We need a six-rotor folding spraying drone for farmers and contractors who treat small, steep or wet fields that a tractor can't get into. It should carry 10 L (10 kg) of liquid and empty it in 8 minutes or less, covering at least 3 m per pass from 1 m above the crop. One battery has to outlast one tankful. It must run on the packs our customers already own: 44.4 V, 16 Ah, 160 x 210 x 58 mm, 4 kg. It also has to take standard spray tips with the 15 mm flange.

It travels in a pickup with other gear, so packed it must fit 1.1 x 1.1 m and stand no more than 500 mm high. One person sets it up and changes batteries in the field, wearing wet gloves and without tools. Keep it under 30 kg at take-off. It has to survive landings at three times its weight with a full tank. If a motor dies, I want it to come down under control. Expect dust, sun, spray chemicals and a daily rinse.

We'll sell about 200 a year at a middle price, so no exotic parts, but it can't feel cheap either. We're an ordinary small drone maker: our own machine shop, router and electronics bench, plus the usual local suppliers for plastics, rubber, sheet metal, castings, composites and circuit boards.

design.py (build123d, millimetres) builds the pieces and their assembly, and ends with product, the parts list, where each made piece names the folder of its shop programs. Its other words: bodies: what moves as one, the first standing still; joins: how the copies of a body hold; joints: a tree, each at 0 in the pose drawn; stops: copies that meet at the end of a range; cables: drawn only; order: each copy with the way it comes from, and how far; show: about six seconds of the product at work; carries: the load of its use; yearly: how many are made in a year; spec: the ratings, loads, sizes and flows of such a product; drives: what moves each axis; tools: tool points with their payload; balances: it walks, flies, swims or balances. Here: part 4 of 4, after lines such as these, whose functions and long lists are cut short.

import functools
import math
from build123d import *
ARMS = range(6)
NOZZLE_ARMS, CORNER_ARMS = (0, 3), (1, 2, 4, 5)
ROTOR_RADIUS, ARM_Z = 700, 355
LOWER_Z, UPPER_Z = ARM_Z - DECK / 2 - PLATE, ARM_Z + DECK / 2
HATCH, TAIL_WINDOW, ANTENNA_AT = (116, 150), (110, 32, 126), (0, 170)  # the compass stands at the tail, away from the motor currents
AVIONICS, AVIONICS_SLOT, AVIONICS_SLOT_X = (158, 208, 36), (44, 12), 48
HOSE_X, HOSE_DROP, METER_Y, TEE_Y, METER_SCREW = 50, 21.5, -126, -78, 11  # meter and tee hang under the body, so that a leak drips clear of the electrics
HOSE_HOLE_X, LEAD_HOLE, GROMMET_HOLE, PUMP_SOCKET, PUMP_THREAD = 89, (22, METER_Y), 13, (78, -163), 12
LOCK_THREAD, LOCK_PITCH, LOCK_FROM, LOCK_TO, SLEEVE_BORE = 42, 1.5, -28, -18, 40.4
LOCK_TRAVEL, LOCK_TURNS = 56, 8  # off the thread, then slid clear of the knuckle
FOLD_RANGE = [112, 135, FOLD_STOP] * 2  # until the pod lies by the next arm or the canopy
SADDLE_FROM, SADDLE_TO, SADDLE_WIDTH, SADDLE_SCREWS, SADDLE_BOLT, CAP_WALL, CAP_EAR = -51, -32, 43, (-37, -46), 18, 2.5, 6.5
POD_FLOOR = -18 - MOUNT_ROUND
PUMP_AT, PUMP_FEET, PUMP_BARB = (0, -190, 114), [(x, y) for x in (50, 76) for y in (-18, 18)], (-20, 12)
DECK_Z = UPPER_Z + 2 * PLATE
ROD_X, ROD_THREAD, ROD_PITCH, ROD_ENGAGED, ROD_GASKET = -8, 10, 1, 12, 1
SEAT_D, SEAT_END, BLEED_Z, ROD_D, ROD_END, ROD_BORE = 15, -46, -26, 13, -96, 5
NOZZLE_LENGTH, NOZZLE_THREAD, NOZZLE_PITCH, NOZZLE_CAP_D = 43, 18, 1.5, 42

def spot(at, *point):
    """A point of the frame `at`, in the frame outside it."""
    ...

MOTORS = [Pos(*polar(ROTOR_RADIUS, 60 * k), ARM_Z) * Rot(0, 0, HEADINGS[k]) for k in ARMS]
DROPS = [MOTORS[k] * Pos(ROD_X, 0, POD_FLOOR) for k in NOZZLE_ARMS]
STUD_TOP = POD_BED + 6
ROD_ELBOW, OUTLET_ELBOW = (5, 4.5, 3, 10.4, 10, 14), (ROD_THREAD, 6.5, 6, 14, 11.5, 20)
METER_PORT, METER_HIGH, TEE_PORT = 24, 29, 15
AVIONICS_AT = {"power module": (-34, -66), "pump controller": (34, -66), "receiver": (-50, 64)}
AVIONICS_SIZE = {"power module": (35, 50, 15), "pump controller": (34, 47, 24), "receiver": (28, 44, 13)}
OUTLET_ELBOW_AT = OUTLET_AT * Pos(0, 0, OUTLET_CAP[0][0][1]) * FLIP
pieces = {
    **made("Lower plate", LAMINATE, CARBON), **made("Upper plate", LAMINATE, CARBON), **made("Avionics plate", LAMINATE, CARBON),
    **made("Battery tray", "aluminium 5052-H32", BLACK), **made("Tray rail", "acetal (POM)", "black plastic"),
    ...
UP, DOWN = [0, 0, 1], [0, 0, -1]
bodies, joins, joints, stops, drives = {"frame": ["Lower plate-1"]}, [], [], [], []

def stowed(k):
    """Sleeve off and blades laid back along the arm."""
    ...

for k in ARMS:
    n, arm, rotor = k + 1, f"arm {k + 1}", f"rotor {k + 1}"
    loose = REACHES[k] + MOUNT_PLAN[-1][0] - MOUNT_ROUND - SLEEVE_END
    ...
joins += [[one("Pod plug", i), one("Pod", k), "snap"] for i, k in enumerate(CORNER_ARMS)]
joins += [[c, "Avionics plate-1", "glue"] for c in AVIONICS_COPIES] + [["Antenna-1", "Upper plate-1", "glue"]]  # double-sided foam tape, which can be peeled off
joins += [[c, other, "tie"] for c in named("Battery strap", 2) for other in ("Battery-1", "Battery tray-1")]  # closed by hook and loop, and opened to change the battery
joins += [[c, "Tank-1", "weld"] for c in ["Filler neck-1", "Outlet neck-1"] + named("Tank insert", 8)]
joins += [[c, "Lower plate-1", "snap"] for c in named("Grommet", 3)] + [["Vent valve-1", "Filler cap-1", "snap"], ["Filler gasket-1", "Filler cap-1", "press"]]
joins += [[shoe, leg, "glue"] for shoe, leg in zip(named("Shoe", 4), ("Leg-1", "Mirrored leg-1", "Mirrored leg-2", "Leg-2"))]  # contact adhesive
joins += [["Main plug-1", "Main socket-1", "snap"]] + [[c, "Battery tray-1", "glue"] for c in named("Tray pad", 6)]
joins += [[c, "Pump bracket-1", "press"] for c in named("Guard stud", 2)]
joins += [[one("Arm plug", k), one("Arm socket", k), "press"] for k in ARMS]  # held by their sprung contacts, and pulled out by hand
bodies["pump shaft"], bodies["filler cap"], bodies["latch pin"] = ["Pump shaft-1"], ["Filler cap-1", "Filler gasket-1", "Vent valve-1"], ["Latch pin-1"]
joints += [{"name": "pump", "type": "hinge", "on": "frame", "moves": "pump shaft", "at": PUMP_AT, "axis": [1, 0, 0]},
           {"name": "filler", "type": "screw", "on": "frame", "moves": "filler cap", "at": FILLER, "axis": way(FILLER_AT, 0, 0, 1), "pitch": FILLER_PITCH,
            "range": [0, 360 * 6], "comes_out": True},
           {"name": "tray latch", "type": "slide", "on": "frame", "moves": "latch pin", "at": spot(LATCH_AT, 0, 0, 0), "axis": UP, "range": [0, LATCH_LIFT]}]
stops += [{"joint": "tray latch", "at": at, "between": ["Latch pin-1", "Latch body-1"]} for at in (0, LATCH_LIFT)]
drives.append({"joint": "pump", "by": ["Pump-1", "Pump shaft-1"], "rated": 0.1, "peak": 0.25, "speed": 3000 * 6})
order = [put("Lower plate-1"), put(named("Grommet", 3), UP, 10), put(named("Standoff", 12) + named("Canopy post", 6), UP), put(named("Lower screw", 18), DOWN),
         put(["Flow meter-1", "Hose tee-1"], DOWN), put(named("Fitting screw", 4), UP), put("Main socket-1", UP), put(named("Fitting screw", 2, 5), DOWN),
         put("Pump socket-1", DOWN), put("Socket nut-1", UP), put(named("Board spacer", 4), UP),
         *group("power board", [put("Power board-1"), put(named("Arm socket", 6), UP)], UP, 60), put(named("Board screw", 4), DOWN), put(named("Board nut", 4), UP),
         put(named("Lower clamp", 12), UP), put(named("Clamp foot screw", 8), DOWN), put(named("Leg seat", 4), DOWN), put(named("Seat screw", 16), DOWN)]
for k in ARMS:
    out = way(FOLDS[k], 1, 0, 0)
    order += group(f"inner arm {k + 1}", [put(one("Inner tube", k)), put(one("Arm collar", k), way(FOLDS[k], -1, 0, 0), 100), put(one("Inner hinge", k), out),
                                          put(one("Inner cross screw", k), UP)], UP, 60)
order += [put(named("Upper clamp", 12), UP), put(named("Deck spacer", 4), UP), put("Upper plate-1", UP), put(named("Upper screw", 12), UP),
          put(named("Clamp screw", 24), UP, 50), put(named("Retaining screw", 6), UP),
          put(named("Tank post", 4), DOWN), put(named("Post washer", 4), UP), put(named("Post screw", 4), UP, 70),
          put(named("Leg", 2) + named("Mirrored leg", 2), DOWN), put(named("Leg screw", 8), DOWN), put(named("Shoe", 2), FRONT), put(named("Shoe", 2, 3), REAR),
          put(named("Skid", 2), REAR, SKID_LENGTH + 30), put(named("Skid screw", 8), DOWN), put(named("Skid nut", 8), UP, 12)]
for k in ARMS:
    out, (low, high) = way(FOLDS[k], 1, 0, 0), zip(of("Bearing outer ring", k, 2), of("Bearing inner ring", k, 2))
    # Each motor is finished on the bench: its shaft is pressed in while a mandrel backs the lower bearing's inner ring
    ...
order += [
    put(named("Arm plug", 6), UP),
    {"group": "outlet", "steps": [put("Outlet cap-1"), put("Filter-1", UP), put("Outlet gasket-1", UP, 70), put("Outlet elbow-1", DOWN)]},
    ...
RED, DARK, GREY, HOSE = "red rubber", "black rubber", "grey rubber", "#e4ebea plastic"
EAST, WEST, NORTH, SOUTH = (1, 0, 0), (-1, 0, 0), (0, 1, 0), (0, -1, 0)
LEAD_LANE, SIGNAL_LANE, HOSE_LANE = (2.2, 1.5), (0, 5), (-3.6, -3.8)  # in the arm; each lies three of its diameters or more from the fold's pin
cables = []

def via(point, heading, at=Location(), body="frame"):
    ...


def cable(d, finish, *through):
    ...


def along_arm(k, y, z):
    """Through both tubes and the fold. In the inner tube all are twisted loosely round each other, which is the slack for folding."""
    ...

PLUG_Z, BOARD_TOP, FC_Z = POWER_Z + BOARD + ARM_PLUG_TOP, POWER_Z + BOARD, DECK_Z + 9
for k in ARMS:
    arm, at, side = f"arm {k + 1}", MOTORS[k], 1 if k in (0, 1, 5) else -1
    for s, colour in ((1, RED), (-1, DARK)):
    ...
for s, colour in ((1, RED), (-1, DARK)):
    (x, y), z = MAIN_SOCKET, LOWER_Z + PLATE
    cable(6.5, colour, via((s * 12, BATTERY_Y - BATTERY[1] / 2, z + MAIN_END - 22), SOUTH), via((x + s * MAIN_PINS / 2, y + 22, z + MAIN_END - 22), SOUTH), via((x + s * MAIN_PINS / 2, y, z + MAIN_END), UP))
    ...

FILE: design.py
for unit, x in (("power module", -20), ("pump controller", 20)):
    cable(2.4, GREY, via((x * 1.1, AVIONICS_AT[unit][1] + AVIONICS_SIZE[unit][1] / 2, FC_Z), NORTH), via((x * 1.1, -36, FC_Z), NORTH))
cable(2.4, GREY, via((AVIONICS_AT["receiver"][0], AVIONICS_AT["receiver"][1] - AVIONICS_SIZE["receiver"][1] / 2, FC_Z), SOUTH), via((-23.5, 22, FC_Z), EAST))
cable(3, DARK, via((ANTENNA_AT[0], ANTENNA_AT[1] - 6, FC_Z), SOUTH), via((8, 36, FC_Z), SOUTH))
cable(2.4, GREY, via((HOSE_X - 16, METER_Y, LOWER_Z - 14), WEST), via((*LEAD_HOLE, LOWER_Z - 2), UP), via((*LEAD_HOLE, ARM_Z), UP), via((LEAD_HOLE[0] + 4, METER_Y + 16, UPPER_Z - 6), (1, 3, 0)),
      via((AVIONICS_SLOT_X + 3, -30, UPPER_Z - 6), NORTH), via((AVIONICS_SLOT_X + 2, -20, DECK_Z), UP), via((40, -21, FC_Z + 2), WEST), via((23.5, -21, FC_Z), WEST))
HOSE_Z, HOSE_BEND = LOWER_Z - HOSE_DROP, 26
cable(8, HOSE, via((-OUTLET_ELBOW[5], 0, OUTLET_ELBOW[4]), WEST, OUTLET_ELBOW_AT), via((-72, -142, 80), (0, -3, 3)), via((PUMP_BARB[0], PUMP_BARB[1], 0), EAST, Pos(PUMP_AT)))
cable(8, HOSE, via((PUMP_BARB[0], -PUMP_BARB[1], 0), WEST, Pos(PUMP_AT)), via((-48, -221, 132), (0, -1, 1)), via((-20, -240, 150), EAST), via((24, -236, 152), EAST),
      via((62, -204, 196), (0, 1, 2)), via((59, -180, 250), (-1, 1, 8)), via((HOSE_X + 2, METER_Y - METER_PORT - HOSE_BEND, HOSE_Z - HOSE_BEND), (-1, 0, 6)), via((HOSE_X, METER_Y - METER_PORT, HOSE_Z), NORTH))
cable(8, HOSE, via((HOSE_X, METER_Y + METER_PORT, HOSE_Z), NORTH), via((HOSE_X, TEE_Y - TEE_PORT, HOSE_Z), NORTH))
for k, s in zip(NOZZLE_ARMS, (1, -1)):
    arm, port, x, turn = f"arm {k + 1}", POD_FLOOR + STUD_TOP + ROD_ELBOW[4], s * HOSE_HOLE_X, HOSE_HOLE_X - HOSE_X - TEE_PORT
    cable(6, HOSE, via((HOSE_X + s * TEE_PORT, TEE_Y, HOSE_Z), (s, 0, 0)), *[via((x - s * turn, TEE_Y, HOSE_Z), (s, 0, 0))][:s < 0], via((x, TEE_Y + turn, HOSE_Z), NORTH),
          via((x, -HOSE_DROP, HOSE_Z), NORTH), via((x, 0, LOWER_Z), UP), *along_arm(k, *HOSE_LANE),
          via((SADDLE_FROM, 0, port), EAST, MOTORS[k], arm), via((ROD_X - ROD_ELBOW[5], 0, port), EAST, MOTORS[k], arm))

flying = {**{f"rotor {k + 1}": 1440 for k in ARMS}, "pump": 1440}
packed = {joint: value for k in ARMS for joint, value in stowed(k).items()}
unscrewed = {f"lock {k + 1}.{motion}": value for k in ARMS for motion, value in (("turn", 360 * LOCK_TURNS), ("slide", LOCK_TURNS * LOCK_PITCH))}
flows = [{"of": "water", "bar": 0.03, "in": [0, 0, 180], "out": spot(OUTLET_ELBOW_AT, 2 - OUTLET_ELBOW[5], 0, OUTLET_ELBOW[4]), "bore": 4}] + [
    {"of": "water", "bar": 3, "in": spot(at, 2 - ROD_ELBOW[5], 0, STUD_TOP + ROD_ELBOW[4]), "out": spot(at, 0, 0, ROD_END - NOZZLE_LENGTH - 7.5), "bore": 1} for at in DROPS]
product = {
    "name": "Six-rotor folding crop sprayer, 10 L",
    "yearly": 200,
    "pieces": pieces, "bodies": bodies, "joins": joins, "joints": joints, "stops": stops, "drives": drives, "cables": cables, "order": order,
    "tools": [{"on": "Tank-1", "at": [0, 0, 180], "payload_kg": 10}],
    "balances": True,
    "carries": [{"on": ["Tank-1"], "newtons": 98}],
    "show": [{"move": flying, "seconds": 3, "steady": True}, {"move": unscrewed, "seconds": 0.6}, {"move": packed, "seconds": 0.7},
             {"move": {f"fold {k + 1}": FOLD_RANGE[k] for k in ARMS}, "seconds": 1.2}, {"move": {f"fold {k + 1}": 0 for k in ARMS}, "seconds": 1},
             {"move": {**dict.fromkeys(packed, 0), **unscrewed}, "seconds": 0.6}, {"move": dict.fromkeys(unscrewed, 0), "seconds": 0.5}],
    "spec": {"volts": 44.4, "flows": flows,
             "loads": [{"in": "Tank-1", "bar": 0.03},  # the tank is vented and bears only its head of liquid
                       {"on": "Propeller hub-1", "newtons": 91, "way": UP}],  # full thrust of a rotor
             "grams": 15000},
}
